Machine shops and foundries still deburr and grind medium-sized castings by hand, and they struggle to find people for it. They need a floor-standing six-axis industrial robot arm. It carries a small grinding spindle with an air jet today and other tools later. Castings stand on benches all round it, in dust and splashing coolant. A fitter must be able to exchange a damaged wrist on site. If power fails, the arm must not sag.

The customer's cabinet supplies 400 V three-phase through six servo channels, 24 V and 48 V for tool and controls, and air at 6 bar. The floor is concrete.

It is a middle-priced product, at 800 a year. The maker machines, welds and assembles. It buys from foundries, forges, moulders, sheet-metal and gear shops, coaters, electronics assemblers and catalogue suppliers.

| Need | Target or limit |
|---|---|
| Payload, tool included | 16 kg, centred 120 mm ahead of the flange and 80 mm off its axis |
| Reach to the wrist centre | 2,013 mm |
| Reach lost at work heights of 0.7 to 1.1 m | at most 50 mm |
| Work positions | all round, no dead sector |
| Tool tilt, with its hoses on | at least 90° each way |
| Speed, main axes / wrist axes | at least 150 / 350°/s |
| Repeatability | ±0.05 mm |
| Mechanical limits, three main axes | stop the loaded arm from full speed (ISO 10218-1) |
| Mass, complete on the floor | at most 420 kg |
| Fixed foot | within 700 mm square |
| Sealing | IP65 |
| Tool interface | ISO 9409-1-50-7-M6 |

# The design

**What 16 kg at two metres asks**

The worst case is the arm stretched out level. The payload then sits 980 + 873 + 153 + 120 = 2,126 mm from the shoulder axis A2 and gives 16 × 9.81 × 2.126 = 334 N m. I estimate the link at 30 kg, the forearm with its motors at 44 kg and the wrist at 13 kg. They bring A2 to about 1,200 N m and the elbow, A3, to about 350 N m.

At the wrist the payload's lever is √(273² + 80²) = 284 mm, or 45 N m. The wrist's own weight makes it about 47 N m.

**Where the joints go**

A2 lies 160 mm ahead of the waist axis A1. The link is 980 mm long, and the forearm runs 860 mm forward from 150 mm above A3. That gives 160 + 980 + √(860² + 150²) = 2,013 mm.

| Choice | Alternative | Why it loses |
|---|---|---|
| Shoulder at 820 mm, on a 300 mm pedestal | Base on the floor, shoulder at 520 mm | Loses 93 mm of reach at 1.1 m; the pedestal loses 21 mm |
| Wrist motors behind the elbow | Motors at the wrist | Moves 6.3 kg forward by about 0.97 m: 60 N m more at A3, which leaves nothing of its 410 N m |
| A2 drive carries the arm alone | Balancing cylinder | 1,200 N m is within the drive's rating, so the cylinder only adds mass and parts |
| Aluminium link | Iron link of the same shape | About 50 kg more: A2 would need over 1,400 N m, and the whole about 427 kg |

**Six drives**

| Axis | Load to hold | Drive | Rated / peak, N m |
|---|---|---|---|
| A1 | none; about 225 kg m² to swing | 3.8 kW, gears 24:76, hollow cycloidal 35.75:1 | 980 / 2,300 |
| A2 | 1,200 N m | 3.8 kW, cycloidal 145:1 | 1,390 / 3,000 |
| A3 | 350 N m | 1.5 kW, cycloidal 126:1 | 410 / 1,000 |
| A4, A5 | 47 N m | 0.6 kW each, belt 22:33, strain wave 50:1 | 51 / 120 |
| A6 | 13 N m | 0.6 kW, strain wave 50:1 | 21 / 44 |

A2 is limited by its motor: 12 N m × 145 × 0.8 = 1,392 N m. The reducers limit the others.

One arc minute of play lets the wrist move 0.6 mm at full reach. Catalogues allow cycloidal reducers that much too, but they wear less and take shocks better than planetary gearboxes, so the main axes get them. Their own bearings carry the joints. A1's bearing allows a tilting moment of 3,920 N m; A2 at its peak, with the weight ahead of A1, asks about 3,300.

Every axis motor has a spring-closed brake. A2's must hold 1,200 / 145 = 8.3 N m.

**Three shafts through one forearm**

The wrist motors sit side by side at 66 mm pitch. Two drive concentric tubes through toothed belts, and the middle one drives the centre shaft through a coupling. The outer tube turns A4's reducer, which is hollow so that the other two shafts can pass.

A5 takes a mitre pair. A6 takes two mitre pairs and a belt along one cheek of the swivel housing. Bearings between the shafts raise the first whirl to an estimated 7,800 rpm; the fastest runs at 630 / 6 × 50 = 5,250 rpm.

The two inner shafts plug into splined muffs in the wrist.

**Stopping a stretched arm**

A fixed stop at A1 would take its own width out of the circle. A polyurethane segment therefore trails in a tray, free to move 43° each way before it meets a lug, and A1 gets ±185°. The segment must absorb 225 × 3.49² / 2 = 1,370 J; the force that this puts on the lug, the two M12 stop screws and A1's bearing isn't worked out yet.

A2 and A3 have steel bars with polyurethane buffers. A2's must absorb about 790 J, with an estimated peak of 90 kN.

**Leads inside, hoses outside**

Fourteen leads climb through a tube of 54 mm bore inside the hollow A1 reducer. About a metre lies loose in the base and takes the twist. The forearm's eight leads run on inside the link.

The shafts fill the wrist's centre, so the tool's services go outside. The upper hose slides 220 mm through two guides. Its spring has a rate of 0.54 N/mm and is set 80 mm short, so it draws the hose back with 43 to 163 N.

**Shapes that suit 800 a year**

Sand patterns suit this volume, and cores form the hollow links. Permanent moulds of this size would cost far more than patterns.

| Pieces | Material | Process and what it asks |
|---|---|---|
| Pedestal | S235 | Laser-cut plates, sawn post, welded; top faced afterwards |
| Base frame, column | Ductile iron | Sand cast, milled; draft and pads at the seats |
| Link arm, arm and wrist housings, neck, swivel housing, belt cover | A356 | Sand cast, milled; hollows open to the core prints |
| Motor plate, slides, spacer, spindle holder and its cap | 6061-T6 | Milled from plate or bar |
| Neck plate, A5 cap, seal plate, sleeve, pulleys, tool discs | 6061-T6 | Turned, then drilled or milled |
| Shafts, bearing carriers, cable tube, idler eccentric | C45 | Turned; shaft seats ground |
| End stops; tool flange | 42CrMo4 | Milled; turned |
| Hose brackets, rail, connector plate | S235 | Laser-cut |
| Gasket; nozzle holder; trailing stop; return spring; resolver board | Foam; PA12; TPU; spring steel; FR4 | Die-cut; sintered; milled; coiled; assembled |

Motors, reducers, mitre gears, belts, bearings, seals, connectors, conduit and spindle are bought.

**Assembly and exchange**

The column takes its A1 reducer from below, then the base, and the two go onto the pedestal together. The A2 drive and its stop follow, then the link. The arm housing is fitted with the A3 drive on a bench.

The long shafts enter from behind. Their belts are tightened on slides, and two plugged windows show them. The neck plugs on from the front, and twelve M4 screws release the wrist again. Buffers are renewed after a full-speed hit.

**Against the brief**

| Target | Verdict |
|---|---|
| Payload | Held by the drives on estimated masses; tightest at A4 and A5, 47 of 51 N m before any pull from the hose. Not yet met with the hose on: 163 N uses up the last 4 N m at a lever of 25 mm, and the hose lies farther out. Before release its spring must pull less, by how much is to be worked out, and be shown still to draw the hose back, or both axes need larger, heavier reducers. Wrist bearings and castings to be tested |
| Reach | Met: 2,013 mm |
| Reach lost at work height | Met: 21 mm at worst |
| All round | Met: 370° |
| Tool tilt | Met: −110° to +130° with hoses |
| Speed | To be tested. Designed for 175 to 200 and 430 to 630°/s, but the main motors then turn at 3,770 to 4,230 rpm and the wrist motors at 5,250 to 5,480, above the 3,000 and 4,400 of their rated power; their torque there must first be checked on the maker's curves |
| Repeatability | To be tested |
| Mechanical limits | Not yet met at A2; see below. Not shown at A1 until its stop's force is known. All three to be tested |
| No sag | To be tested with the brakes |
| Mass | Met by estimate: 377 kg |
| Foot | Met: 600 mm square |
| IP65 | To be tested. Motors, gears and plugs are sealed; the base drains, and its board is lacquered. The spindle shows no shaft seal: its supplier must confirm IP65 or offer a sealed one |
| Tool interface | Met: seven M6 threads and a 6 mm pin hole on a 50 mm circle, recess 31.5 mm |
| Wrist exchange | Met: with tool and hose off, twelve screws free it, and the arm's motors stay in place |
| Cabinet's supplies | Voltages, six channels and air pressure match. The customer must still say whether it gives 25 A peak at A1 and A2, and 6 A at 48 V |
| Price class | Not costed; quotes for 800 a year are needed before release |

The model doesn't have the changes still needed at A2 and the hose: it still has A2's polyurethane buffers, not shock absorbers, and the hose spring and the A4 and A5 reducers as described above.

I accept these weak spots, except the first two, which need a cure:

- A full-speed hit on A2's stop puts 90 kN × 0.159 m = 14 kN m on the column. That is far above the A1 bearing's running limit, so the reducer must be checked after such a hit. If its bearing breaks, the arm falls: before release A2 needs shock absorbers that keep the force under (3,920 − 300) / 0.159 = 22,800 N, where 300 N m is the weight ahead of A1. They may cost travel.
- A1's pinion has 0.12 mm of backlash. At the stretched arm's payload, 160 + 2,126 = 2,286 mm out, this is 0.12 / 76 / 35.75 × 2,286 = 0.10 mm when A1 reverses, and no encoder on the output sees it. That is all that ±0.05 mm allows, and the reducer's own play, up to one arc minute or 0.67 mm here, comes on top, so the controller must bring A1 to each work point from the same side. Where A1 reverses along a grinding path, it must take up the play instead, which is to be tested.
- The wrist axes are coupled, and the controller must compensate.
- With hoses on, the sum of A4 and A6 must stay within ±350°.

design.py (build123d, millimetres) builds the pieces and their assembly, and ends with product, the parts list, where each made piece names the folder of its shop programs. Its other words: bodies: what moves as one, the first standing still; joins: how the copies of a body hold; joints: a tree, each at 0 in the pose drawn; couples: gears, screws, belts and cables; followers: pushed along until they touch; springs: their two ends; cables: drawn only; order: each copy with the way it comes from, and how far; show: about six seconds of the product at work; stands: false if it is held, hung or bolted down; mounted: what a wall, door or bench holds; pushed: stays until it is moved on; part_of: the larger machine; yearly: how many are made in a year; spec: the ratings, loads, sizes and flows of such a product; drives: what moves each axis; tools: tool points with their payload. Part 1 of 4:

FILE: design.py
"""Six-axis industrial arm, 16 kg at 2,013 mm, on its pedestal, with dress pack and spindle."""

import math
from bisect import bisect
from collections import namedtuple
from functools import cache
from itertools import accumulate

from build123d import *


# ---------------------------------------------------------------- kinds of sizes
WAYS = {"+X": (1, 0, 0), "-X": (-1, 0, 0), "+Y": (0, 1, 0), "-Y": (0, -1, 0), "+Z": (0, 0, 1), "-Z": (0, 0, -1)}
ORIGIN = (0, 0, 0)
PITCH = {3: 0.5, 4: 0.7, 5: 0.8, 6: 1, 8: 1.25, 10: 1.5, 12: 1.75, 16: 2, 20: 2.5}
CLEARANCE = {3: 3.4, 4: 4.5, 5: 5.5, 6: 6.6, 8: 9, 10: 11, 12: 13.5, 16: 18, 20: 22}
CAP_HEAD = {3: (5.5, 2.5), 4: (7, 3), 5: (8.5, 4), 6: (10, 5), 8: (13, 6), 10: (16, 8), 12: (18, 10), 16: (24, 14)}  # ISO 4762: head, key
HEX_HEAD = {8: (13, 5.3), 16: (24, 10), 20: (30, 12.5)}  # ISO 4017: flats, height
WASHER = {5: (5.3, 10, 1), 10: (10.5, 18, 1.6), 12: (13, 20, 2), 16: (17, 30, 3), 20: (21, 37, 3)}  # ISO 7089; M10 and M12 ISO 7092
SET_SCREW = {3: (4, 1.5), 6: (6, 3)}  # ISO 4026: length, key
DRILL_POINT = 140
PLAY, PRESS, SEAT = 0.04, 0.02, 0.01  # off a pilot, onto a pressed shaft, onto a bearing seat or motor shaft (k5)
DRAFT, SPUR_BACKLASH, PINION_BACKLASH, MITRE_BACKLASH = 2, 0.02, 0.1, 0.08  # off each tooth
PIN_FLOAT = 0.5  # a register centres each joint; its pin only clocks it, and floats so far each way in a radial slot
EDGE_BREAK = 0.3  # on the cut edges of large plates and pads that a hand meets; small plates are tumbled

# way points out of the metal; spot is a counterbore (diameter, height) above the points; a slot points at toward
Holes = namedtuple("Holes", "kind way points d depth through spot pitch toward", defaults=(None,))
Bore = namedtuple("Bore", "at way d depth lead", defaults=(0,))
Motor = namedtuple("Motor", "frame flange stator brake resolver cap pilot spigot pcd screw shaft reach key draw plug")
Reducer = namedtuple("Reducer", "length nose out_d bore body_d flange_d front back case_pcd case_count case_screw out_pcd out_angles out_screw dowel dowel_r seal")
Gear = namedtuple("Gear", "module teeth width bore hub length key")
Pulley = namedtuple("Pulley", "teeth bore key bosses rim length")
Bearing = namedtuple("Bearing", "bore outside width")
Lock = namedtuple("Lock", "size shaft z wall")  # a set screw opposite the key
Spline = namedtuple("Spline", "module teeth width neck")  # neck: behind it, for the hob's run-out
Muff = namedtuple("Muff", "spline bore key outside length")
Buffer = namedtuple("Buffer", "d length stud stud_l")
StopBar = namedtuple("StopBar", "r angle width half height mitre screw screws seat")  # its middle lies at r and angle about the joint's axis
Notch = namedtuple("Notch", "way start end")


def plane(at=ORIGIN, way="+Z"):
    return Plane(tuple(at), x_dir=(0, 1, 0) if "X" in way else (1, 0, 0), z_dir=WAYS[way])


def place(at=ORIGIN, way="+Z", spin=0):
    return plane(at, way).location * Rot(0, 0, spin)


def polar(r, angle):
    return r * math.cos(math.radians(angle)), r * math.sin(math.radians(angle))


def spaced(count):
    return tuple((k + 0.5) * 360 / count for k in range(count))


def ring(at, way, pcd, angles):
    return [tuple(plane(at, way).from_local_coords(polar(pcd / 2, a))) for a in angles]


def corners(a, b):
    return [(a, b), (-a, b), (-a, -b), (a, -b)]


def shifted(points, way, by):
    return [tuple(Vector(p) + Vector(WAYS[way]) * by) for p in points]


def tapped(way, points, size, depth, through=False, pitch=None):
    return Holes("tap", way, points, size, depth, through, None, pitch or PITCH[size])


def clear(way, points, size, depth, spot=None):
    return Holes("drill", way, points, CLEARANCE[size], depth, True, spot, None)


def reamed(way, points, d, depth, through=False):
    return Holes("ream", way, points, d, depth, through, None, None)


def slotted(way, points, d, toward):
    return Holes("slot", way, points, d, d + 0.5, False, None, None, toward)


def case_ring(unit, at, way):
    return ring(at, way, unit.case_pcd, spaced(unit.case_count))


def out_ring(unit, at, way, spin=0):
    return ring(at, way, unit.out_pcd, [a + spin for a in unit.out_angles])


def out_dowel(unit, at, way, spin=0):
    return reamed(way, ring(at, way, 2 * unit.dowel_r, [spin]), unit.dowel, unit.dowel + 0.5)


def out_slot(unit, at, way, spin=0):
    return slotted(way, out_dowel(unit, at, way, spin).points, unit.dowel, at)


def lock_hole(lock):
    return tapped("-X", [(-lock.shaft / 2 - lock.wall, 0, lock.z)], lock.size, lock.wall + 0.5, True)


def stop_place(bar, at, way):
    return place(at, way, bar.angle) * Pos(bar.r, 0)


def stop_points(bar, at, way):
    return [tuple((stop_place(bar, at, way) * Pos(p)).position) for p in bar.screws]


def stop_holes(bar):
    return clear("+Z", [(*p, bar.seat) for p in bar.screws], bar.screw, bar.seat, (CAP_HEAD[bar.screw][0] + 1, bar.screw + 1))


def gauge_holes(at, way, wall, spot=None):
    """A gauge cartridge's thread, drilled through for its pin."""
    return [Holes("drill", way, [at], GAUGE_BORE, wall, True, spot, None), tapped(way, [at], GAUGE_THREAD, min(wall, 10), wall <= 10)]


def gauge_notch(at, way, distance, along, length):
    """The notch that a cartridge's pin faces; at and way are the cartridge's."""
    middle, half = Vector(at) - Vector(WAYS[way]) * distance, Vector(along).normalized() * (length / 2)
    return Notch(way, tuple(middle - half), tuple(middle + half))


def motor_ring(motor, at, way, spin=0):
    return ring(at, way, motor.pcd, [a + spin for a in spaced(4)])


# ---------------------------------------------------------------- axes
PEDESTAL_H = 300
A2_OUT, A2_UP, LINK_L, ELBOW_UP, FOREARM_L, HAND_L = 160, 520, 980, 150, 860, 153
BASE = Pos(0, 0, PEDESTAL_H)
LINK = BASE * Pos(A2_OUT, 0, A2_UP)
ARM = LINK * Pos(0, 0, LINK_L)
LINE = ARM * Pos(0, 0, ELBOW_UP)  # on A4, above A3
WRIST = LINE * Pos(FOREARM_L, 0, 0)
TOOL = WRIST * Pos(HAND_L, 0, 0)

# ---------------------------------------------------------------- drive units
BIG = Motor(130, 14, 120, 40, 45, 92, 110, 8, 145, 8, 24, 50, (8, 3), 8, 23)
MID = Motor(100, 12, 135, 45, 40, 84, 95, 8, 115, 8, 19, 40, (6, 2.5), 6, 23)
SMALL = Motor(60, 8, 84, 34, 24, 56, 50, 3, 70, 5, 14, 30, (5, 2), 0, 17)
SIGNAL_PLUG = 12  # no power plug fits a resolver's socket
RV1 = Reducer(73, 6, 176, 71, 210, 250, 30, 58, 231, 12, 10, 140, spaced(10), 12, 8, 70, (196, 10))
RV2 = Reducer(104, 6, 170, 43, 198, 238, 58, 86, 219, 16, 10, 140, spaced(12), 12, 8, 52, (190, 10))
RV3 = Reducer(65, 6, 106, 33, 128, 159, 28, 50, 144, 12, 8, 84, spaced(8), 10, 6, 30, (120, 8))
WAVE25 = Reducer(46, 3, 72, 42, 90, 110, 20, 32, 102, 12, 4, 52, spaced(12), 5, 3, 32, (84, 6))
WAVE17 = Reducer(43, 3, 50, 22, 63, 80, 27, 35, 72, 8, 4, 42, spaced(8), 4, 3, 12, (58, 4))
A1_PINION, A1_WHEEL = Gear(2, 24, 20, BIG.shaft + PLAY, 38, 38, BIG.key), Gear(2, 76, 18, 62, 70.9, 90, None)
SHAFT_KEY, TUBE_KEY, KEY_L, KEY_H = (3, 1.2), (5, 1.6), 10, 3  # DIN 6885 keys: width, height above the shaft
WAVE_BORE, WAVE_D, WAVE_T, WAVE_HUB, WAVE_NOSE = 30, 61, 9, 37, 33.8  # a wave generator with its ball bearing, drawn round
WAVE_FRONT, WAVE_BACK = 24, WAVE25.length + 1  # its hub, behind the output face
FLEXSPLINE_D = WAVE_D + 2
# The pinion and the small pulleys slide onto their shafts, so their play lies in the bore; the A4 and A5 pulleys are shrunk on.
A6_PULLEY, MOTOR_PULLEY = Pulley(20, 10 + PLAY, SHAFT_KEY, (1, 1), 3.5, 17), Pulley(22, SMALL.shaft + PLAY, SMALL.key, (0, 0), 12, 23)
A4_PULLEY, A5_PULLEY = Pulley(33, WAVE_BORE - 2 * PRESS, TUBE_KEY, (0, 0), 4.5, 14), Pulley(33, 20 - PRESS, TUBE_KEY, (0, 2), 2, 13.5)
BELT_PITCH, BELT_CORD, BELT_W, BELT_T, GROOVE_D, GROOVE_DEPTH = 5, 0.57, 9, 1.7, 3.2, 2.2  # HTD 5M
MITRE_5, MITRE_6 = Gear(1.5, 26, 6.5, 20, 28, 40, TUBE_KEY), Gear(1.5, 18, 5, 10, 18, 25, SHAFT_KEY)  # length: apex to back
B6900, B6804, B6204, B6806, B6810 = Bearing(10, 22, 6), Bearing(20, 32, 7), Bearing(20, 47, 14), Bearing(30, 42, 7), Bearing(50, 65, 7)
B6700, B2520 = Bearing(10, 15, 4), Bearing(20, 25, 4)
INPUT_RACE, DRAW_SEAT, BELT_PLAY = 30, 24, 0.25
COUPLING_D, COUPLING_BACK, COUPLING_FRONT, END_PLAY = 26, 17, 22, 0.1
A1_LOCK, COUPLING_LOCK = Lock(6, BIG.shaft, 29, 7), Lock(3, MITRE_6.bore - PLAY, 9, 8)
MOTOR_PULLEY_LOCK, A6_PULLEY_LOCK = Lock(3, SMALL.shaft, 6, 12.5), Lock(3, B6900.bore, 8.5, 10)
MITRE_LOCKS = {gear: Lock(3, gear.bore, 4.5 - gear.length, 4) for gear in (MITRE_5, MITRE_6)}
A5_SPLINE, A6_SPLINE, SPLINE_NECK = Spline(0.5, 37, 15, 17.2), Spline(0.5, 17, 12, 7.2), 9
A5_MUFF, A6_MUFF = Muff(A5_SPLINE, 20 + PLAY, TUBE_KEY, 28, 68), Muff(A6_SPLINE, 10, SHAFT_KEY, 18, 32)
MUFF_LOCKS = {muff: Lock(3, muff.bore - PLAY, 7, 4) for muff in (A5_MUFF, A6_MUFF)}
THRUST_WASHER, SNAP_RING, SHAFT_RING, PULLEY_SPACER = Bearing(10.1, 18, 1), Bearing(38.6, 43.2, 1.5), Bearing(29, 33.6, 1.5), Bearing(30.1, 33.5, 5)
# The A6 belt goes on with 5 of slack; a toothed idler inside it takes up 3.7 to 6.6, and has the outer flange.
IDLER, IDLER_RING, IDLER_AT, IDLER_Z = Pulley(20, 18.1, None, (0, 0), 1.5, 11), Bearing(15, 18, 11), 0.8, 13.3
ECCENTRIC, ECCENTRIC_L, ECCENTRIC_D, ECCENTRIC_FLATS = 2, 14.3, 18, 16
NEEDLE, TUBE_SEAL, INPUT_SEAL = Bearing(10, 14, 10), Bearing(60, 75, 8), Bearing(32, 42, 7)
CORD, GLAND_DEPTH, GLAND_W = 2.5, 2, 3.4  # O-rings
PLUG, PLUG_PITCH = 8, 1  # DIN 906 oil plugs
SEALING_PLUG, SEALING_PLUG_IN = Bearing(0, CLEARANCE[8] + 2 * PRESS, 8), 12
# End stops, 2 degrees past each travel, for the stretched arm with 16 kg at full speed. The polyurethane is renewed after a hit.
#   A3: 150 J over 24 mm, peak 20 kN: link's lug 90 MPa; 6 kN of pull and 5 of shear on each M8, which bears 38 and 23
A1_STOP = StopBar(144, 90, 30, 30.6, 32, 12, 12, [(0, -16), (0, 16)], 19)
A2_STOP, A2_BUFFER = StopBar(146, 240, 45, 66, 50, 30, 16, [(0, -36), (0, 0), (0, 36)], 33), Buffer(50, 50, 10, 12)
A3_STOP, A3_BUFFER = StopBar(195, 18.5, 40, 16, 58, 0, 8, corners(11, 27), 5), Buffer(40, 40, 8, 12)
A3_STOP_FOOT, A3_STOP_FOOT_T, A3_STOP_RIB = 76, 13, 22
A2_STUD = tapped("+Z", [ORIGIN], A2_BUFFER.stud, A2_BUFFER.stud_l + 1)
A3_STUDS = tapped("+Y", [(0, A3_STOP.half, A3_STOP.height - A3_BUFFER.d / 2)], A3_BUFFER.stud, 2 * A3_STOP.half, True)
# Zeroing, in the pose as drawn: on A1 to A5 a probe presses a cartridge's sprung pin into a notch of 90 degrees in the other link.
GAUGE_THREAD, GAUGE_BORE, MAIN_GAUGE, WRIST_GAUGE, GAUGE_GAP, NOTCH_DEPTH = 8, 6.8, 40, 17, 2, 1.5
GAUGE_EAR, GAUGE_ROOM = 24, 38
HOSE_D, RIB_D, RIB_PITCH, LINK_CONDUIT, ARM_CONDUIT, CUFF, PROTECTOR_AT = 38, 46, 10, 720, 560, 60, 126
RIB_ROOT = HOSE_D / 2 + 1.5
CONDUIT_RIB = [(RIB_ROOT, 1.5), (RIB_D / 2, 2.5), (RIB_D / 2, 7.5), (RIB_ROOT, 8.5)]
CLAMP_D, CLAMP_W, CLAMP_UP, CLAMP_SEAT, CLAMP_HOLES = 62, 48, 39, 8, (-12, 12)
# The upper hose slides through two guides and pays out 220 from its rear loop; a spring, which rides on it, draws it back with 43 to 163 N.
GUIDE_BORE, PROTECTOR_W, HOSE_STROKE = RIB_D + 1, 32, 220
SPRING_WIRE, SPRING_D, SPRING_COILS, SPRING_FREE = 3.2, 54, 15, 380
SADDLE_UP, SADDLE_HOLES, FITTING_THREAD, STRAP_W, STRAP_T = 22, (-26, 26), 40, 4.8, 1.5

# ---------------------------------------------------------------- pedestal
FLOOR_W, FLOOR_T, FLOOR_R, STUD_L = 600, 20, 45, 42
ANCHORS = corners(250, 250) + [polar(270, a) for a in range(0, 360, 90)]
TOP_W, TOP_T, TOP_R, VENT_D = 370, 23, 30, 120  # faced after welding; it closes the base from below
POST_W, POST_WALL, POST_R, POST_H = 220, 8, 20, PEDESTAL_H - FLOOR_T - TOP_T
GUSSET_T, GUSSET_AT = 12, 80
GUSSET = [(12, 0), (135, 0), (135, 12), (62, POST_H), (12, POST_H), (0, POST_H - 12), (0, 12)]
FOOT_BOLTS, FOOT_PINS, FOOT_PIN = corners(155, 155), [(168, -112), (168, 112)], 12
TOP_HOLES = [tapped("+Z", [(*p, TOP_T) for p in FOOT_BOLTS], 20, TOP_T, True), reamed("+Z", [(*p, TOP_T) for p in FOOT_PINS], FOOT_PIN, FOOT_PIN + 0.5)]

# ---------------------------------------------------------------- base frame, about the middle of its foot
FOOT_T, BASE_H, DRUM_R, DRUM_TOP_R, DRUM_WALL = 24, 280, 183, 176, 8
DECK_UNDER, DECK_TOP, A1_FACE, DECK_BOSS_R = 182, 196, 200, 98
BOX_BACK, BOX_W, BOX_H, WINDOW_W, WINDOW_H, WINDOW_Z = -245, 212, 262, 164, 196, 138
PLATE_T, PLATE_W, PLATE_H = 4, 198, 232
GASKET_T, PANEL_SPACER = 6, Bearing(5.3, 8, 4)  # the foam is squeezed by a third against the cast face
PLATE_SCREWS = [(u, v) for u in (-90, 0, 90) for v in (-107, 0, 107) if u or v]
TUBE_D, TUBE_BORE, TUBE_FROM, TUBE_TO = TUBE_SEAL.bore, 54, 186, 324
TUBE_FIT = TUBE_D + 4 * PRESS
SUMP_D, SUMP_H = 86, 2
A1_DRAIN = tapped("-Z", [(0, SUMP_D / 2 - 5, DECK_UNDER)], PLUG, A1_FACE - SUMP_H - DECK_UNDER, True, PLUG_PITCH)
DRAIN_Z, DRAIN_HOSE = DECK_UNDER - 16, 8  # a hose leads the A1 oil to a valve outside
DRAIN_OUTLET = tapped("+Y", [(0, DRUM_R - 4, DRAIN_Z)], 12, 10, True, 1.5)
WEEP_HOLES = clear("+Y", [(x, DRUM_TOP_R + 2, DECK_TOP + 5) for x in (-22, 22)], 8, 19)  # they drain the tray outward
# The trailing stop lies in the tray between drum and kerb; the column's finger drags it against one of two lugs
DRAG_INNER, DRAG_OUTER, DRAG_H, DRAG_HALF, DRAG_TRAVEL = 128, 163, 56, 24, 43
DRAG_LUG, DRAG_LUG_H, KERB_HALF = (38, 40), 26, 55
KERB = [(118, DECK_TOP - 1), (127, DECK_TOP - 1), (126, DECK_TOP + 9, 2), (119, DECK_TOP + 9, 2)]
BASE_BORES = [Bore((0, 0, A1_FACE + 4), "+Z", RV1.out_d, 4, 0.8), Bore((0, 0, A1_FACE), "+Z", SUMP_D, SUMP_H),
              Bore((0, 0, A1_FACE - SUMP_H), "+Z", TUBE_D, A1_FACE - SUMP_H - TUBE_FROM, 0.8), Bore((0, 0, TUBE_FROM), "+Z", TUBE_BORE, TUBE_FROM - DECK_UNDER)]
FOOT_HOLES = clear("+Z", [(*p, FOOT_T - 2) for p in FOOT_BOLTS], 20, FOOT_T - 2, (40, 2))
DECK_HOLES = clear("-Z", out_ring(RV1, (0, 0, DECK_UNDER + 2), "-Z"), RV1.out_screw, A1_FACE - DECK_UNDER - 2, (22, 2))
TOOLING_HOLES = clear("+Z", ring((0, 0, DECK_TOP), "+Z", 222, spaced(6)), 8, DECK_TOP - DECK_UNDER)  # for the fixture, then plugged
# The connector box is a closed room: its leads leave by a sealed entry plate, which also holds them
BOX_WALL, ENTRY_Z, ENTRY, ENTRY_T, ENTRY_WINDOW = -DRUM_R - 1, 109, (160, 134), 6, (136, 110)
ENTRY_SCREWS = [(u, v) for u in (-74, 74) for v in (-58, 0, 58)]
FRAME_EARTH, CONTACT_WASHER = (BOX_WALL, -60, (DECK_UNDER + DECK_TOP) / 2), Bearing(8.2, 18, 1.4)
BOX_HOLES = [tapped("-X", [(BOX_BACK, u, WINDOW_Z + v) for u, v in PLATE_SCREWS], 5, 10), tapped("-X", [(BOX_WALL, u, ENTRY_Z + v) for u, v in ENTRY_SCREWS], 4, 8), tapped("-X", [FRAME_EARTH], 8, 21)]
# One pin places the foot; the other only clocks it, in a slot
FOOT_PIN_HOLES = [reamed("-Z", [(*FOOT_PINS[0], 0)], FOOT_PIN, FOOT_PIN + 1), slotted("-Z", [(*FOOT_PINS[1], 0)], FOOT_PIN, (*FOOT_PINS[0], 0))]
BASE_HOLES = [TOOLING_HOLES, FOOT_HOLES, DECK_HOLES, out_slot(RV1, (0, 0, A1_FACE), "+Z"), *FOOT_PIN_HOLES, A1_DRAIN]
# Connector plate, seen from inside with v upward
PANEL = BASE * place((BOX_BACK - PANEL_SPACER.width - PLATE_T, 0, WINDOW_Z), "+X")
BOARD_W, BOARD_H, BOARD_T, BOARD_V, BOARD_HOLES, STANDOFF_H = 150, 90, 1.6, 48, corners(70, 40) + [(0, 40), (0, -40)], 12
POWER_AT, POWER_CUT, POWER_SCREWS = (-22, -34), (84, 36), corners(51.5, 16)  # size 16 B bulkhead housing
DATA_AT, MEDIA_AT, AIR_AT, SOCKET_D = (60, -34), (60, -74), (22, -74), 20
DATA_PLUG, MEDIA_PLUG = 17, 23
RESOLVER_PORTS, DATA_PORT = [(22 * (n - 2.5), -29) for n in range(6)], (48, 33)
EARTH_AT = [(-55, -78), (-15, -78)]
# The leads and where each lies in the bundle
POWER_D, SIGNAL_D, MEDIA_D, AIR_D, HARNESS_D = (11, 11, 9, 7, 7, 7), 5, 12, 8, 32
POWER_LAY = [polar(19, 62), polar(19, -26), *(polar(7, a) for a in range(0, 360, 90))]
SIGNAL_LAY = [polar(21, 30), polar(21, 5), *(polar(12, a) for a in (32, 128, 225, 300))]
MEDIA_LAY, AIR_LAY = polar(18.5, 158), polar(20, 195)
POWER_PORTS = [(POWER_AT[0] + 14 * (n - 2.5), POWER_AT[1]) for n in range(6)]
SIGNAL_PORTS = [(u, BOARD_V + v) for u, v in RESOLVER_PORTS]
LEADS = [*zip(POWER_D, POWER_PORTS, POWER_LAY), *zip([SIGNAL_D] * 6, SIGNAL_PORTS, SIGNAL_LAY), (MEDIA_D, MEDIA_AT, MEDIA_LAY), (AIR_D, AIR_AT, AIR_LAY)]
GRIP_D, GRIP_H, BUSH_BORE = TUBE_D + 3, 12, TUBE_BORE - 3

# ---------------------------------------------------------------- column, about the same point
COLUMN_FACE, GEAR_Z, CHAMBER_TOP, COLUMN_PAD = A1_FACE + RV1.back, 289, 312, 338
A1_MOTOR_ANGLE, A1_WHEEL_TOP = 160, GEAR_Z + A1_WHEEL.width + 1
A1_MOTOR = (*polar(A1_PINION.module * (A1_PINION.teeth + A1_WHEEL.teeth) / 2, A1_MOTOR_ANGLE), COLUMN_PAD)
DISC = [(0, 283), (178, 283), (177, 308, 14), (150, 322, 30), (0, 328)]
DISC_RECESS = [(128, 283), (168, 283), (166, 300, 6), (146, 310, 10), (128, 310, 6)]
UPRIGHT = [(305, 28, 170, -72, 98, 3, 0), (350, 36, 186, -52, 80, 3.5, 0), (400, 42, 216, -45, 64, 4, 0), (460, 46, 254, -42, 57, 4, 0), (520, 50, 268, -42, 55, 4, 0)]
A2_FACE, A2_RECESS, A2_WALL, CUP_RIM = -60, 20, 21, 67
A2_SEAT = A2_FACE + A2_RECESS + A2_WALL
A2_OUTPUT = A2_FACE - RV2.back
SHOULDER = [(0, A2_FACE), (123, A2_FACE), (124, -20, 2), (130, -17, 3), (131, 0), (126, CUP_RIM, 6), (0, CUP_RIM)]
SHOULDER_CUP = [(0, A2_SEAT + 2), (114, A2_SEAT + 2, 10), (117, CUP_RIM + 1), (0, CUP_RIM + 1)]
MOTOR_PAD = [(-4, 76), (-136, 124), (-184, -7), (-60, -86), (-26, -86), (-24, 10)]
UPRIGHT_POCKET = [(58, 336), (164, 336), (180, 380), (118, 388), (60, 428)]
A2_CENTRE = (A2_OUT, A2_FACE, A2_UP)
A2_LUG_R, A2_LUG_Y, A2_STOP_PAD, A1_STOP_PAD = 168, A2_FACE - 4, 108, (46, 62)
A1_GAUGE_ANGLE, A2_GAUGE_R = 48, 152
A1_GAUGE = (*polar(DRUM_TOP_R - DRUM_WALL / 2, A1_GAUGE_ANGLE), BASE_H + GAUGE_GAP + MAIN_GAUGE)
A1_NOTCH = gauge_notch(A1_GAUGE, "+Z", MAIN_GAUGE + GAUGE_GAP, polar(1, A1_GAUGE_ANGLE), 2 * DRUM_WALL)  # in the base's rim
A2_GAUGE = (A2_OUT, A2_LUG_Y + GAUGE_GAP + MAIN_GAUGE, A2_UP + A2_GAUGE_R)
BRACKET_Z, BRACKET_SCREWS = 328, [(-22, -128), (22, -128)]
COLUMN_BORES = [Bore((0, 0, COLUMN_FACE), "-Z", RV1.body_d, 18, 1), Bore((0, 0, COLUMN_FACE + 18), "-Z", 186, CHAMBER_TOP - COLUMN_FACE - 18),
                Bore((0, 0, CHAMBER_TOP), "-Z", TUBE_SEAL.outside, TUBE_SEAL.width, 0.8), Bore((0, 0, CHAMBER_TOP + TUBE_SEAL.width), "-Z", GRIP_D, 26),
                Bore(A1_MOTOR, "+Z", BIG.pilot, BIG.spigot + 1, 1), Bore((*A1_MOTOR[:2], COLUMN_PAD - BIG.spigot - 1), "+Z", 56, 44),
                Bore((A2_OUT, A2_FACE, A2_UP), "-Y", RV2.body_d, A2_RECESS, 1), Bore((A2_OUT, A2_SEAT + 2, A2_UP), "+Y", 190, 2), Bore((A2_OUT, A2_SEAT, A2_UP), "+Y", BIG.pilot, A2_WALL, 1)]
A1_PLUG = tapped("+Z", [(-40, -68, COLUMN_PAD)], PLUG, COLUMN_PAD - CHAMBER_TOP, True, PLUG_PITCH)
A2_PLUGS = tapped("+Y", ring((A2_OUT, A2_SEAT, A2_UP), "+Y", 164, (90, 270)), PLUG, A2_WALL, True, PLUG_PITCH)
COLUMN_TOOLING = clear("+Z", ring((0, 0, 324), "+Z", 276, (85, 110, 225, 310)), 8, 15)  # for the fixture, then plugged
COLUMN_HOLES = [tapped("-Z", case_ring(RV1, (0, 0, COLUMN_FACE), "-Z"), RV1.case_screw, 20), tapped("+Z", motor_ring(BIG, A1_MOTOR, "+Z", A1_MOTOR_ANGLE), BIG.screw, 14),
                tapped("-Y", case_ring(RV2, (A2_OUT, A2_FACE, A2_UP), "-Y"), RV2.case_screw, 20), tapped("+Y", motor_ring(BIG, (A2_OUT, A2_SEAT, A2_UP), "+Y"), BIG.screw, 13),
                tapped("-Z", stop_points(A1_STOP, (0, 0, COLUMN_FACE), "-Z"), A1_STOP.screw, 24), tapped("-Y", stop_points(A2_STOP, A2_CENTRE, "-Y"), A2_STOP.screw, 26),
                *gauge_holes(A1_GAUGE, "+Z", A1_GAUGE[2] - DISC[0][1]), *gauge_holes(A2_GAUGE, "+Y", A2_GAUGE[1] - A2_FACE, (GAUGE_ROOM, -A2_GAUGE[1])),
                tapped("+Z", [(*p, BRACKET_Z) for p in BRACKET_SCREWS], 6, 12), A1_PLUG, A2_PLUGS]

# ---------------------------------------------------------------- link arm, about A2; rows: along, outer and inner side, half width, fullness
LINK_SKIN = [(-128, -164, -124, 16, 3), (-120, -172, -116, 45, 3.5), (-100, -180, -111, 80, 4.5), (-60, -192, -110, 113, 5), (0, -208, -110, 128, 5), (70, -226, -110, 120, 4.5),
             (150, -236, -114, 98, 4), (260, -238, -130, 80, 3.5), (400, -238, -146, 70, 3.2), (560, -238, -152, 65, 3.2), (720, -238, -148, 65, 3.2), (840, -236, -132, 73, 3.5),
             (920, -224, -119, 87, 4), (980, -204, -118, 94, 4.5), (1025, -184, -118, 83, 4.5), (1055, -170, -119, 57, 4), (1069, -162, -123, 31, 3.5), (1074, -156, -129, 12, 3)]
LINK_HOLLOW = [(50, -214, -170, 62, 3), (102, -219, -166, 78, 3), (140, -219, -134, 80, 3), (190, -220, -138, 71, 3), (260, -220, -150, 60, 3), (400, -220, -164, 51, 3), (560, -220, -170, 47, 3),
               (720, -220, -166, 47, 3), (840, -219, -154, 52, 3), (900, -214, -150, 52, 3), (950, -204, -149, 44, 3)]
A3_FACE, A3_RECESS, A3_WALL, ELBOW_RIM = -75, 18, 23, 47
A3_SEAT = A3_FACE + A3_RECESS + A3_WALL
A3_OUTPUT = A3_FACE - RV3.back
Hub = namedtuple("Hub", "z unit face skirt skirt_r floor pocket_r")
HUBS = [Hub(0, RV2, A2_OUTPUT, -102, 116, A2_OUTPUT - 22, 96), Hub(LINK_L, RV3, A3_OUTPUT, -112, 82, A3_OUTPUT - 21, 62)]
Lug = namedtuple("Lug", "z y d")  # on the inner side; those of A2 and A3 meet the buffers
A3_LUG_R, A3_GAUGE_R, LUG_ROOT = 210, 120, -165
A2_LUG, A3_LUG, GAUGE_LUG = Lug(A2_LUG_R, A2_LUG_Y, 60), Lug(LINK_L - A3_LUG_R, -99, 40), Lug(LINK_L - A3_GAUGE_R, -107, 20)
LINK_PAD, LINK_HOSE_X, LINK_CLAMPS = -240, -34, (180, 830)
LINK_BORES = [b for h in HUBS for b in (Bore((0, h.skirt, h.z), "+Y", h.unit.body_d + 6, h.skirt - h.face - 4), Bore((0, h.face + 4, h.z), "+Y", h.unit.out_d, 4, 0.8))]
HUB_HOLES = [clear("-Y", out_ring(h.unit, (0, h.floor + 2, h.z), "-Y"), h.unit.out_screw, h.face - h.floor - 2, (h.unit.out_screw + 9, 2)) for h in HUBS]
HUB_SUMP = [(0, -6), (12, -6, 2), (16, 5), (0, 5)]
HUB_PLUGS = [tapped("-Y", [(0, h.floor, h.z)], PLUG, h.face - h.floor - 6, True, PLUG_PITCH) for h in HUBS]
LINK_HOLES = [*HUB_HOLES, *(out_slot(h.unit, (0, h.face, h.z), "+Y") for h in HUBS), tapped("-Y", [(LINK_HOSE_X, LINK_PAD, z + s) for z in LINK_CLAMPS for s in CLAMP_HOLES], 5, 10)]
LINK_NOTCHES = [gauge_notch((0, lug.y, lug.z), "+Y", 0, WAYS["+Z"], lug.d + 6) for lug in (A2_LUG, GAUGE_LUG)]  # across their tips
STRAPS, STRAP_REACH = [(0, -187, z) for z in (540, 600)], 35.5  # two straps tie the harness to the inner wall
STRAP_HOLES = clear("+Y", [(side * (HARNESS_D + STRAP_T) / 2, y + STRAP_REACH, z) for _, y, z in STRAPS for side in (-1, 1)], 5, 22)

# ---------------------------------------------------------------- arm housing, about A3; rows: x, under and upper side, half width, fullness
ARM_BACK, ARM_FRONT, SEAM_R = -40, 445, 61
ARM_SKIN = [(ARM_BACK, 99, 201, 105, 3), (10, 97, 203, 105, 3), (110, 90, 208, 92, 2.8), (240, 82, 215, 71, 2.3), (340, 85, 214, 64, 2), (ARM_FRONT, ELBOW_UP - SEAM_R, ELBOW_UP + SEAM_R, SEAM_R, 2)]
ARM_HOLLOW = [(4, 109, 191, 93, 3), (110, 102, 196, 80, 2.8), (240, 94, 203, 59, 2.3), (340, 97, 202, 52, 2), (ARM_FRONT - 28, 101, 199, 49, 2)]
ARM_WEB = [(-20, -70, 76, -56, 38, 4, 0), (30, -70, 98, -56, 39, 4, 0), (75, -46, 150, -54, 42, 3.5, 0), (110, -30, 215, -50, 44, 3, 0), (145, -26, 260, -46, 44, 3, 0)]
ELBOW = [(0, A3_FACE), (87, A3_FACE), (88, -44, 2), (93, -41, 3), (95, 0), (90, ELBOW_RIM), (0, ELBOW_RIM)]
ELBOW_CUP = [(0, A3_SEAT + 2), (78, A3_SEAT + 2, 4), (81, ELBOW_RIM + 1), (0, ELBOW_RIM + 1)]
MOTOR_PITCH = 66
BELT_ROOM, MOTOR_PLATE_T, SPACER_L = 28, 12, 50  # the belts' room is dry
STEP_Y, STEP_T = -32, 4  # the plate is thinner under the A4 motor, whose belt is the front one
MOTOR_FACE = ARM_BACK - MOTOR_PLATE_T
A3_GAUGE = (0, GAUGE_LUG.y + GAUGE_GAP + MAIN_GAUGE, -A3_GAUGE_R)
RAIL_Z, RAIL_BOSS_D, RAIL_BOSSES = 232, 34, (20, 145, 250)
ELBOW_PAD = [(240, A3_FACE, 116), (280, A3_FACE, 116)]
MOTOR_PLATE_CORNER, MOTOR_PLATE_SCREWS, MOTOR_PLATE_PINS = (99, 39), [(y, z) for y in (-22, 34) for z in (-40, 40)], [(8, 42), (8, -42)]
SEAM_PCD, SEAM_PILOT, SEAM_BORE, SEAM_PIN = 60, 100, 40, (0, 42)
A4_BEARING_IN, SNAP_GROOVE = 4, SNAP_RING.width + 0.1
A4_BEARING_X = ARM_BACK + BELT_ROOM + A4_BEARING_IN
ARM_BORES = [Bore((0, A3_FACE, 0), "-Y", RV3.body_d, A3_RECESS, 1), Bore((0, A3_SEAT + 2, 0), "+Y", 144, 2), Bore((0, A3_SEAT, 0), "+Y", MID.pilot, A3_WALL, 1),
             *(Bore((ARM_BACK, y, ELBOW_UP), "-X", d, BELT_ROOM) for y, d in ((0, 70), (-36, 58), (36, 58), (-MOTOR_PITCH, 50), (MOTOR_PITCH, 50))),
             Bore((ARM_BACK + BELT_ROOM, 0, ELBOW_UP), "-X", B6806.outside, B6806.width + A4_BEARING_IN, 0.5), Bore((A4_BEARING_X + B6806.width, 0, ELBOW_UP), "-X", 38, 8),
             Bore((ARM_FRONT, 0, ELBOW_UP), "+X", SEAM_PILOT, 4, 0.8), Bore((ARM_FRONT - 4, 0, ELBOW_UP), "+X", SEAM_BORE, 25)]
# Each offset motor's slide goes 3 in to take the belt and 1 out to tighten it; a window above serves to guide the belt and to sound its span
SLIDE_T, SLIDE_SCREWS, SLIDE_IN, SLIDE_OUT = 10, [(0, 36.5), (0, -36.5)], 3, 1
SLIDE = [(30, 30), (12, 43), (-12, 43), (-30, 30), (-30, -30), (-12, -43), (12, -43), (30, -30)]
BELT_WINDOWS = tapped("+Z", [(ARM_BACK + BELT_ROOM / 2, y, ELBOW_UP + 46) for y in (-52, 52)], 20, 26, True, 1.5)._replace(spot=(25, 5))
A3_PLUGS = tapped("+Y", ring((0, A3_SEAT, 0), "+Y", 114, (90, 270)), PLUG, A3_WALL, True, PLUG_PITCH)
ARM_HOLES = [tapped("-Y", case_ring(RV3, (0, A3_FACE, 0), "-Y"), RV3.case_screw, 16), tapped("+Y", motor_ring(MID, (0, A3_SEAT, 0), "+Y"), MID.screw, 15), A3_PLUGS,
             tapped("-Y", stop_points(A3_STOP, (0, A3_FACE, 0), "-Y"), A3_STOP.screw, 22), *gauge_holes(A3_GAUGE, "+Y", A3_GAUGE[1] - A3_FACE, (GAUGE_ROOM, -A3_GAUGE[1])),
             tapped("-X", [(ARM_BACK, u - MOTOR_PITCH, ELBOW_UP + v) for u, v in SLIDE_SCREWS], SMALL.screw, 12), BELT_WINDOWS,
             tapped("-Y", ELBOW_PAD, 6, 12), tapped("+Z", [(x, 0, RAIL_Z) for x in RAIL_BOSSES], 8, 16),
             tapped("-X", [(ARM_BACK, y, ELBOW_UP + z) for y, z in MOTOR_PLATE_SCREWS], 6, 15), reamed("-X", [(ARM_BACK, y, ELBOW_UP + z) for y, z in MOTOR_PLATE_PINS], 4, 6),
             tapped("+X", ring((ARM_FRONT - 4, 0, ELBOW_UP), "+X", SEAM_PCD, spaced(8)), 8, 24, True), reamed("+X", [(ARM_FRONT - 4, SEAM_PIN[0], ELBOW_UP + SEAM_PIN[1])], 6, 6.5)]
SLIDE_SLOTS = [(u + (SLIDE_IN - SLIDE_OUT) / 2, v) for u, v in SLIDE_SCREWS]
SLIDE_BORE, SLIDE_HOLES = Bore((0, 0, SLIDE_T), "+Z", SMALL.pilot, SLIDE_T, 0.5), tapped("+Z", motor_ring(SMALL, (0, 0, SLIDE_T), "+Z"), SMALL.screw, SLIDE_T, True)
REAR_SHOULDER = 1.5  # the rear bearing, shut in between it and the spacer's spigot, locates the A5 tube
MOTOR_PLATE_BORES = [Bore((ARM_BACK - STEP_T, -MOTOR_PITCH, 0), "-X", SMALL.pilot, STEP_T), Bore((MOTOR_FACE, MOTOR_PITCH, 0), "-X", SMALL.pilot, MOTOR_PLATE_T),
                     Bore((MOTOR_FACE, 0, 0), "-X", 28, MOTOR_PLATE_T), Bore((MOTOR_FACE, 0, 0), "-X", B6804.outside, MOTOR_PLATE_T - REAR_SHOULDER, 0.5)]
PLATE_PINS = reamed("+X", [(ARM_BACK, *p) for p in MOTOR_PLATE_PINS], 4, 6.5)  # the first locates the plate, the second clocks it in a slot
MOTOR_PLATE_HOLES = [clear("-X", [(MOTOR_FACE, *p) for p in MOTOR_PLATE_SCREWS], 6, MOTOR_PLATE_T), PLATE_PINS._replace(points=PLATE_PINS.points[:1]), slotted("+X", PLATE_PINS.points[1:], PLATE_PINS.d, PLATE_PINS.points[0]),
                     tapped("-X", motor_ring(SMALL, (MOTOR_FACE, 0, 0), "-X") + [(MOTOR_FACE, MOTOR_PITCH + u, v) for u, v in SLIDE_SCREWS], SMALL.screw, MOTOR_PLATE_T, True),
                     clear("-X", [(ARM_BACK - STEP_T, u - MOTOR_PITCH, v) for u, v in SLIDE_SCREWS], SMALL.screw, STEP_T)]
SPACER_SPIGOT = MOTOR_PLATE_T - REAR_SHOULDER - B6804.width - END_PLAY
SPACER_BORES = [Bore((0, 0, SPACER_L), "+Z", SMALL.pilot, 4, 0.5), Bore((0, 0, SPACER_L - 4), "+Z", 28, SPACER_L + SPACER_SPIGOT - 4)]
SPACER_HOLES = [clear("+Z", motor_ring(SMALL, (0, 0, SPACER_L), "+Z"), SMALL.screw, SPACER_L)]

# ---------------------------------------------------------------- wrist housing, along z from the seam
A4_OUTPUT = -148  # from the wrist centre
HOUSING_L = FOREARM_L + A4_OUTPUT - ARM_FRONT - 3
HOUSING_SEAT, HOUSING_FLOOR = HOUSING_L + 3 - WAVE25.back, 22
SEAM_CHAMFER = 1.5
SEAM_RELIEF = 0.3  # the shoulder stands clear, so that only the spigot's face, under the screws, bears
HOUSING_SKIN = [(0, -4), (SEAM_PILOT / 2 - 1, -4), (SEAM_PILOT / 2 - PLAY, -3), (SEAM_PILOT / 2 - PLAY, SEAM_RELIEF), (SEAM_R - SEAM_CHAMFER + SEAM_RELIEF, SEAM_RELIEF), (SEAM_R, SEAM_CHAMFER),
                (59, 36, 200), (46, 128, 150), (46, 166, 60), (60, 212, 50), (60, HOUSING_L - 14, 40), (58.5, HOUSING_L), (0, HOUSING_L)]
HOUSING_HOLLOW = [(0, HOUSING_FLOOR), (50, HOUSING_FLOOR, 6), (39, 122, 100), (39, 176, 40), (41, 198), (41, HOUSING_SEAT), (0, HOUSING_SEAT)]
# The seal plate closes the A4 reducer's grease room 2 behind the wave generator; the grease ports open into the channel round it
SEAL_PLATE_D, SEAL_PLATE_H, SEAL_PLATE_SEAT, SEAL_PLATE_RIM, SEAL_PLATE_LIP, GREASE_GAP, GREASE_WAY = 88, 22, 10, (74, 80), 4, 2, 8
REDUCER_END = HOUSING_SEAT + WAVE25.back - WAVE25.length
SEAL_PLATE_AT = REDUCER_END - END_PLAY - SEAL_PLATE_H
RING_LEAD, RING_LEAD_ANGLE, RING_LEAD_R = 2, 20, 2  # the bore's lead-in for the plate's O-ring, ISO 3601-2
HOUSING_BORES = [Bore((0, 0, HOUSING_L), "+Z", WAVE25.flange_d + 1, HOUSING_L - HOUSING_SEAT), Bore((0, 0, HOUSING_SEAT), "+Z", WAVE25.body_d, HOUSING_SEAT - SEAL_PLATE_AT - SEAL_PLATE_SEAT, 0.8),
                 Bore((0, 0, SEAL_PLATE_AT + SEAL_PLATE_SEAT), "+Z", SEAL_PLATE_D, SEAL_PLATE_SEAT), Bore((0, 0, -4), "-Z", SEAM_BORE, HOUSING_FLOOR + 5)]
SEAM_HOLES = clear("+Z", ring((0, 0, HOUSING_FLOOR - 2), "+Z", SEAM_PCD, spaced(8)), 8, HOUSING_FLOOR + 2, (18, 2))
A4_PLUGS = [tapped(way, [tuple(60 * v for v in WAYS[way][:2]) + (REDUCER_END - 5,)], PLUG, 17, True, PLUG_PITCH) for way in ("-X", "-Y")]  # grease ports
A4_GAUGE_R = 57
A4_NOTCH = gauge_notch((A4_GAUGE_R, 0, HOUSING_L), "+Z", 0, WAYS["+X"], 10)  # in the rim
HOUSING_HOLES = [SEAM_HOLES, tapped("+Z", case_ring(WAVE25, (0, 0, HOUSING_SEAT), "+Z"), WAVE25.case_screw, 10), slotted("-Z", [(*SEAM_PIN, -4)], 6, (0, 0, -4)), *A4_PLUGS]

# ---------------------------------------------------------------- neck and swivel housing, about the wrist centre
# The neck plate is screwed to the A4 output, and the neck's flange to it, where a driver passes the neck's head.
NECK_PLATE_D, NECK_PLATE_T, NECK_SPIGOT, NECK_FLANGE_T, NECK_PCD, NECK_ANGLES, NECK_PIN = 94, 9, 3, 7, 86, (0, 30, 90, 150, 180, 210, 270, 330), 60
NECK_PLATE_HOLES = [clear("+Z", out_ring(WAVE25, (0, 0, 6), "+Z"), WAVE25.out_screw, 6, (9.5, NECK_PLATE_T + NECK_SPIGOT - 6)), out_slot(WAVE25, ORIGIN, "-Z"),
                    tapped("+Z", ring((0, 0, NECK_PLATE_T), "+Z", NECK_PCD, NECK_ANGLES), 4, NECK_PLATE_T + 2, True), reamed("+Z", ring((0, 0, NECK_PLATE_T), "+Z", NECK_PCD, [NECK_PIN]), 3, 3.5)]
HEAD_R, HEAD_Y, NECK_R, NECK_BACK = 40, 29, 39, A4_OUTPUT + NECK_PLATE_T
NECK_FLANGE = NECK_BACK + NECK_FLANGE_T
NECK_SKIN = [(0, NECK_BACK), (NECK_PLATE_D / 2, NECK_BACK), (NECK_PLATE_D / 2, NECK_FLANGE), (NECK_R, NECK_FLANGE), (NECK_R, -108, 80), (28.5, -74, 60), (28.5, -10), (0, -10)]
A4_GAUGE, WRIST_EAR = (NECK_FLANGE, A4_GAUGE_R, 0), 17
A5_OUTPUT, CROSS_X, MITRE_ROOM, CARRIER_PILOT = HEAD_Y - 2, 67.5, 43, 31
CARRIER_PCD, CARRIER_END, CARTRIDGE_SEAT = 40, 47, 37
CARRIER_ANGLES = {HEAD_Y: (30, 120, 240, 330), CARTRIDGE_SEAT: (35, 105, 255, 325)}  # the screws of trunnion and cartridge, by their seats
NECK_BORES = [Bore((NECK_BACK, 0, 0), "-X", WAVE25.out_d, NECK_SPIGOT + 0.2, 0.5), Bore((NECK_BACK + NECK_SPIGOT, 0, 0), "-X", B6204.outside, -NECK_BACK - NECK_SPIGOT - MITRE_5.length, 0.7),
              Bore((-MITRE_5.length, 0, 0), "-X", MITRE_ROOM, 32),
              Bore((0, HEAD_Y, 0), "+Y", WAVE25.out_d, 2, 0.5), Bore((0, A5_OUTPUT, 0), "+Y", MITRE_ROOM, A5_OUTPUT - 4), Bore((0, -HEAD_Y, 0), "-Y", CARRIER_PILOT, HEAD_Y + 5, 0.5)]
# The A5 output's screws pass through the head from the near side, on both sides of the shafts' way
HEAD_HOLES = clear("-Y", ring((0, 5.5 - HEAD_Y, 0), "-Y", WAVE25.out_pcd, range(-105, 106, 30)), WAVE25.out_screw, A5_OUTPUT + HEAD_Y - 5.5, (9, 5.5))
NECK_PLUG = tapped("+Z", [(-20, 0, HEAD_R - 9)], PLUG, HEAD_R - 8 - MITRE_ROOM / 2, True, PLUG_PITCH)._replace(spot=(10, 9))  # grease port
NECK_HOLES = [clear("-X", ring((NECK_BACK, 0, 0), "+X", NECK_PCD, NECK_ANGLES), 4, NECK_FLANGE_T), slotted("-X", ring((NECK_BACK, 0, 0), "+X", NECK_PCD, [NECK_PIN]), 3, (NECK_BACK, 0, 0)),
              tapped("-X", shifted([A4_GAUGE], "-X", NECK_FLANGE_T), GAUGE_THREAD, NECK_FLANGE_T, True), HEAD_HOLES, out_slot(WAVE25, (0, A5_OUTPUT, 0), "+Y", 180),
              tapped("-Y", ring((0, -HEAD_Y, 0), "-Y", CARRIER_PCD, CARRIER_ANGLES[HEAD_Y]), 4, 9)]
FORK_Y, CHEEK_Y, A5_FACE, A5_R = HEAD_Y + 3, -50, A5_OUTPUT + WAVE25.front, 57  # the cast cheeks clear the cast neck by 3.5
A5_GAUGE = (-A5_R - 9, A5_FACE, 0)
A5_NOTCH = gauge_notch(A5_GAUGE, "+Y", WRIST_GAUGE + GAUGE_GAP - 0.5, WAYS["+X"], 8)  # in the neck's side
# A6 is at zero when a setting gauge's two pins drop into a hole in the nose and one in the flange's rim
NOSE_ZERO, FLANGE_ZERO = reamed("+Y", [(84, 44, 0)], 3, 5), reamed("+X", [(31.5, 0, 2)], 3, 2.5)
OVAL_L, OVAL_H, OVAL_R, OVAL_X, COVER_H = 162, 100, 44, 17, 22
FLANGE_T = 15
A6_OUTPUT = HAND_L - FLANGE_T
NOSE_X = A6_OUTPUT - WAVE17.back
NOSE_SKIN = [(10, -45, 45, -44, 44, 5, 0), (50, -45, 45, -44, 44, 4, 0), (80, -44, 44, -43, 43, 2.6, 0), (NOSE_X, -42, 42, -42, 42, 2, 0)]
FORK_GAP = [(43.5, 4), (59, 22), (75, 35), (95, 51), (95, 70), (-80, 70)]
COVER_SCREWS = [(x, s * z) for x, z in ((-48, 26), (3, 41), (66, 39)) for s in (1, -1)]
SUPPORT_Y = -38
SWIVEL_BORES = [Bore((0, A5_FACE, 0), "+Y", WAVE25.body_d, A5_FACE - FORK_Y + 2, 0.8), Bore((0, CHEEK_Y, 0), "-Y", B6810.outside, SUPPORT_Y - CHEEK_Y, 0.5), Bore((0, SUPPORT_Y, 0), "-Y", 62, 8),
                Bore((CROSS_X, CHEEK_Y, 0), "-Y", B6810.bore + 1, -CHEEK_Y - CARTRIDGE_SEAT), Bore((CROSS_X, -CARTRIDGE_SEAT, 0), "-Y", CARRIER_PILOT, CARTRIDGE_SEAT + 18, 0.5),
                Bore((NOSE_X, 0, 0), "+X", WAVE17.body_d, 9, 0.5), Bore((NOSE_X - 9, 0, 0), "+X", 33, 20)]
IDLER_X, ECCENTRIC_SEAT = CROSS_X / 2, ECCENTRIC_L - 4
ECCENTRIC_HOLE = clear("+Z", [(ECCENTRIC, 0, ECCENTRIC_SEAT)], 4, ECCENTRIC_SEAT, (8, 4))  # counterbore to DIN 974-1
NOSE_PLUG = tapped("+Y", [(CROSS_X, 43, 0)], PLUG, 25, True, PLUG_PITCH)._replace(spot=(12, 2))  # greases the front mitres and the A6 reducer
SWIVEL_HOLES = [NOSE_PLUG, NOSE_ZERO, *gauge_holes(A5_GAUGE, "+Y", A5_FACE - FORK_Y), tapped("-Y", [(IDLER_X + ECCENTRIC, CHEEK_Y, IDLER_Z)], 4, 11),
                tapped("+Y", case_ring(WAVE25, (0, A5_FACE, 0), "+Y"), WAVE25.case_screw, 10), tapped("-Y", [(x, CHEEK_Y, z) for x, z in COVER_SCREWS], 4, 10),
                tapped("-Y", ring((CROSS_X, -CARTRIDGE_SEAT, 0), "-Y", CARRIER_PCD, CARRIER_ANGLES[CARTRIDGE_SEAT]), 4, 9), tapped("+X", case_ring(WAVE17, (NOSE_X, 0, 0), "+X"), WAVE17.case_screw, 10)]
COVER_ROOM = [(-40, -36, 30), (91, -32, 28), (91, 32, 28), (34, 37, 60), (-40, 36, 30)]
COVER_HOLES = clear("+Z", [(x, z, 12) for x, z in COVER_SCREWS], 4, 12, (8, COVER_H - 12))
CAP_RIM, CAP_H, CAP_ROOM, CAP_FLOOR = 5, 26, WAVE25.length - WAVE25.back + GREASE_GAP, 23
CAP_HOLES = [clear("+Z", case_ring(WAVE25, (0, 0, CAP_RIM), "+Z"), WAVE25.case_screw, CAP_RIM, (8, CAP_H - CAP_RIM)), tapped("+Z", [(33, 0, CAP_H)], PLUG, CAP_H - CAP_ROOM, True, PLUG_PITCH)]
# ISO 9409-1-50-7-M6
ISO_D, ISO_PCD, ISO_RECESS, ISO_DEPTH, ISO_PIN, ISO_ANGLES = 63, 50, 31.5, 6, 90, range(135, 450, 45)

FLANGE_HOLES = [clear("+Z", out_ring(WAVE17, (0, 0, 9), "+Z"), WAVE17.out_screw, 9, (7.5, FLANGE_T - 9)), tapped("+Z", ring((0, 0, FLANGE_T), "+Z", ISO_PCD, ISO_ANGLES), 6, 10),
                reamed("+Z", ring((0, 0, FLANGE_T), "+Z", ISO_PCD, [ISO_PIN]), 6, 6.5), out_slot(WAVE17, ORIGIN, "-Z")]

# ---------------------------------------------------------------- shafts: start on their axis, steps (diameter, length), bore, keys (z, diameter, key)
# The long shafts stay in the arm and plug into splined muffs on the wrist's two short ones, so the wrist comes off by the twelve screws round its neck.
# With their middle bearings the three together whirl at 7,800 rpm; the fastest runs at 5,250.
Shaft = namedtuple("Shaft", "start steps bore keys spline holes", defaults=(None, ()))


def splined_end(spline):
    return [(spline.neck, SPLINE_NECK), (spline.module * (spline.teeth + 2), spline.width)]


QUILL_END, QUILL_BODY, QUILL_FROM = 28, 30, -112
QUILL_L = 2 * QUILL_END + QUILL_BODY
A5_QUILL = Shaft(QUILL_FROM, [(20 + SEAT, QUILL_END), (26, QUILL_BODY), (20 + SEAT, QUILL_END)], 13, [(7, 20, TUBE_KEY), (QUILL_L - 7, 20, TUBE_KEY)])
A6_QUILL = Shaft(QUILL_FROM - 15, [(10 - PLAY, 102), (10 + SEAT, 14)], 0, [(7, 10, SHAFT_KEY), (109, 10, SHAFT_KEY)])
A5_MUFF_X, A6_MUFF_X = QUILL_FROM + QUILL_END - B6204.width, QUILL_FROM - END_PLAY - THRUST_WASHER.width
A4_FROM, A4_TO = A4_BEARING_X - PULLEY_SPACER.width - A4_PULLEY.length, FOREARM_L + A4_OUTPUT - WAVE_FRONT + 4
A5_FROM, A5_TO = ARM_BACK - REAR_SHOULDER - B6804.width, FOREARM_L + A5_MUFF_X - A5_MUFF.length + A5_SPLINE.width
A6_FROM, A6_TO = MOTOR_FACE - 18, round(FOREARM_L + A6_MUFF_X - A6_MUFF.length + A6_SPLINE.width)
A4_L, A5_L, A6_L = A4_TO - A4_FROM, A5_TO - A5_FROM, A6_TO - A6_FROM
A4_REAR, A4_FRONT, SEAL_TRACK = A4_BEARING_X + B6806.width - A4_FROM, B6806.width + WAVE_BACK - WAVE_FRONT, 14
A5_REAR, A5_SPAN, A6_REAR, A6_SPAN = B6804.width + A5_PULLEY.length, 290, 190, 412
A4_REAMED, A5_REAMED, REAMING = 295, 175, 0.6  # each tube is reamed as far as the middle bearings in it
A5_STOCK, A6_STOCK = 20.64, 10.5  # 13/16 inch tube and bright bar
A4_TUBE = Shaft(A4_FROM, [(30 + SEAT, A4_REAR), (32, A4_L - A4_REAR - SEAL_TRACK - A4_FRONT - 4), (32 - PLAY, SEAL_TRACK), (30 + SEAT, A4_FRONT), (SHAFT_RING.bore, SNAP_GROOVE), (30 + SEAT, 4 - SNAP_GROOVE)],
                B2520.outside - REAMING, [(7, 30, TUBE_KEY), (A4_L - 15, 30, TUBE_KEY)], None, [reamed("-Z", [ORIGIN], B2520.outside, A4_REAMED)])
A5_TUBE = Shaft(A5_FROM, [(20 + SEAT, A5_REAR), (A5_STOCK, A5_SPAN), (20 + SEAT, B2520.width), (20 - PLAY, A5_L - A5_REAR - A5_SPAN - B2520.width - SPLINE_NECK - A5_SPLINE.width), *splined_end(A5_SPLINE)],
                B6700.outside - REAMING, [(14, 20, TUBE_KEY)], A5_SPLINE, [reamed(way, [(0, 0, z)], B6700.outside, A5_REAMED) for way, z in (("-Z", 0), ("+Z", A5_L))])
A6_SHAFT = Shaft(A6_FROM, [(10 - PLAY, A6_REAR), (10 + SEAT, B6700.width), (A6_STOCK, A6_SPAN), (10 + SEAT, B6700.width), (10 - PLAY, A6_L - A6_REAR - A6_SPAN - 2 * B6700.width - SPLINE_NECK - A6_SPLINE.width),
                           *splined_end(A6_SPLINE)], 0, [(8, 10, SHAFT_KEY)], A6_SPLINE)
STUB_SHAFT = Shaft(26, [(20 + SEAT, 14), (33, 4), (30 + SEAT, A4_FRONT + B6806.width)], 0, [(7, 20, TUBE_KEY), (37, 30, TUBE_KEY)])
CROSS_SHAFT = Shaft(11, [(10 + SEAT, CARRIER_END + A6_PULLEY.length - 11)], 0, [(7, 10, SHAFT_KEY), (44, 10, SHAFT_KEY)])

# ---------------------------------------------------------------- tool, about the flange face
ADAPTER_D, ADAPTER_T, TOOL_PLATE_T, TOOL_PILOT = 104, 29, 14, 30
HOLDER_BACK, HOLDER_L, HOLDER_Y, HOLDER_UNDER, HOLDER_TOP, HOLDER_GAP = ADAPTER_T + TOOL_PLATE_T, 64, 30, -42, 78, 0.5
HOLDER_FRONT, SPINDLE_X = HOLDER_BACK + HOLDER_L, HOLDER_BACK + HOLDER_L / 2
SPINDLE_D, SPINDLE_TOP, SPINDLE_NOSE, ARBOR_END, POINT_END = 43, 86, -74, -106, -145
ARBOR_THREAD = tapped("-Z", [(0, 0, ARBOR_END)], 6, 16)
TOOL_SCREWS, HOLDER_SCREWS, CAP_SCREWS = corners(40, 18), [(22, -32), (22, 2), (22, 32)], [(SPINDLE_X + x, 20 + z) for x, z in corners(26.5, 26)]
VALVE_SCREWS, NOZZLE_SCREWS, TOOL_BRACKET_SCREWS, TOOL_FRONT_Y = (30, 66), (-24, 2), [(96, -14), (96, -34)], 20
ADAPTER_HOLES = [clear("+Z", ring((0, 0, 17), "+Z", ISO_PCD, ISO_ANGLES), 6, 17, (11, ADAPTER_T - 17)), tapped("+Z", [(*p, ADAPTER_T) for p in TOOL_SCREWS], 6, 15), slotted("-Z", ring(ORIGIN, "+Z", ISO_PCD, [ISO_PIN]), 6, ORIGIN)]
TOOL_PLATE_HOLES = [clear("+Z", [(*p, TOOL_PLATE_T) for p in TOOL_SCREWS], 6, TOOL_PLATE_T), clear("-Z", [(*p, 7) for p in HOLDER_SCREWS], 6, TOOL_PLATE_T - 7, (11, 7))]
HOLDER_HOLES = [tapped("-X", [(HOLDER_BACK, *p) for p in HOLDER_SCREWS], 6, 13), tapped("-Y", [(x, HOLDER_GAP, z) for x, z in CAP_SCREWS], 4, 11),
                tapped("+X", [(HOLDER_FRONT, TOOL_FRONT_Y, z) for z in VALVE_SCREWS + NOZZLE_SCREWS], 4, 10), tapped("+Y", [(x, HOLDER_Y, z) for x, z in TOOL_BRACKET_SCREWS], 6, 12)]
HOLDER_CAP_HOLES = clear("-Y", [(x, -25, z) for x, z in CAP_SCREWS], 4, 25 - HOLDER_GAP, (8, HOLDER_Y - 25))
NOZZLE_OUTLINE = [(0, -41), (0, 10), (22, 10), (42, 24), (50, 22), (50, -12), (72, -22), (86, -38), (86, -52), (54, -52), (44, -64)]
VALVE_T, VALVE_OUTLET = 22, (13, 0, 100)
VALVE_INLET, VALVE_SOCKET, FITTING_L = (13, 22, 38), (11, 20, 56), 12
NOZZLE_T, NOZZLE_INLET, NOZZLE_BEND = 20, (86, 0, -45), (46, 0, -45)
JET = Plane(NOZZLE_BEND, z_dir=Vector(SPINDLE_X - HOLDER_FRONT, -TOOL_FRONT_Y, POINT_END) - Vector(NOZZLE_BEND))  # aimed at the point
NOZZLE_HOLES = clear("+X", [(8, 0, z) for z in NOZZLE_SCREWS], 4, 8, (8, 80))

# ---------------------------------------------------------------- hose brackets: outline, plain holes (u, v, d), tapped M5 holes
Bracket = namedtuple("Bracket", "outline holes threads")
BRACKET_T = 8  # 200 N on the rail's tip give 125 MPa
# Harness and hose arch over the link's hub and cross its plane in the sector that the link never enters.
HARNESS_AT, ELBOW_HOSE_AT = (242, 74), (298, 74)
COLUMN_CLAMP, TOOL_CLAMP, RAIL_CLAMPS, LOOP_CLAMP = (-50, -215), (12, -68), [(188, 15), (654, 15)], (400, 120)
SPRING_L = RAIL_CLAMPS[1][0] - RAIL_CLAMPS[0][0] - PROTECTOR_AT - (CLAMP_W + PROTECTOR_W) / 2
SADDLE_AT = Pos(22, -164) * Rot(0, 0, -55)
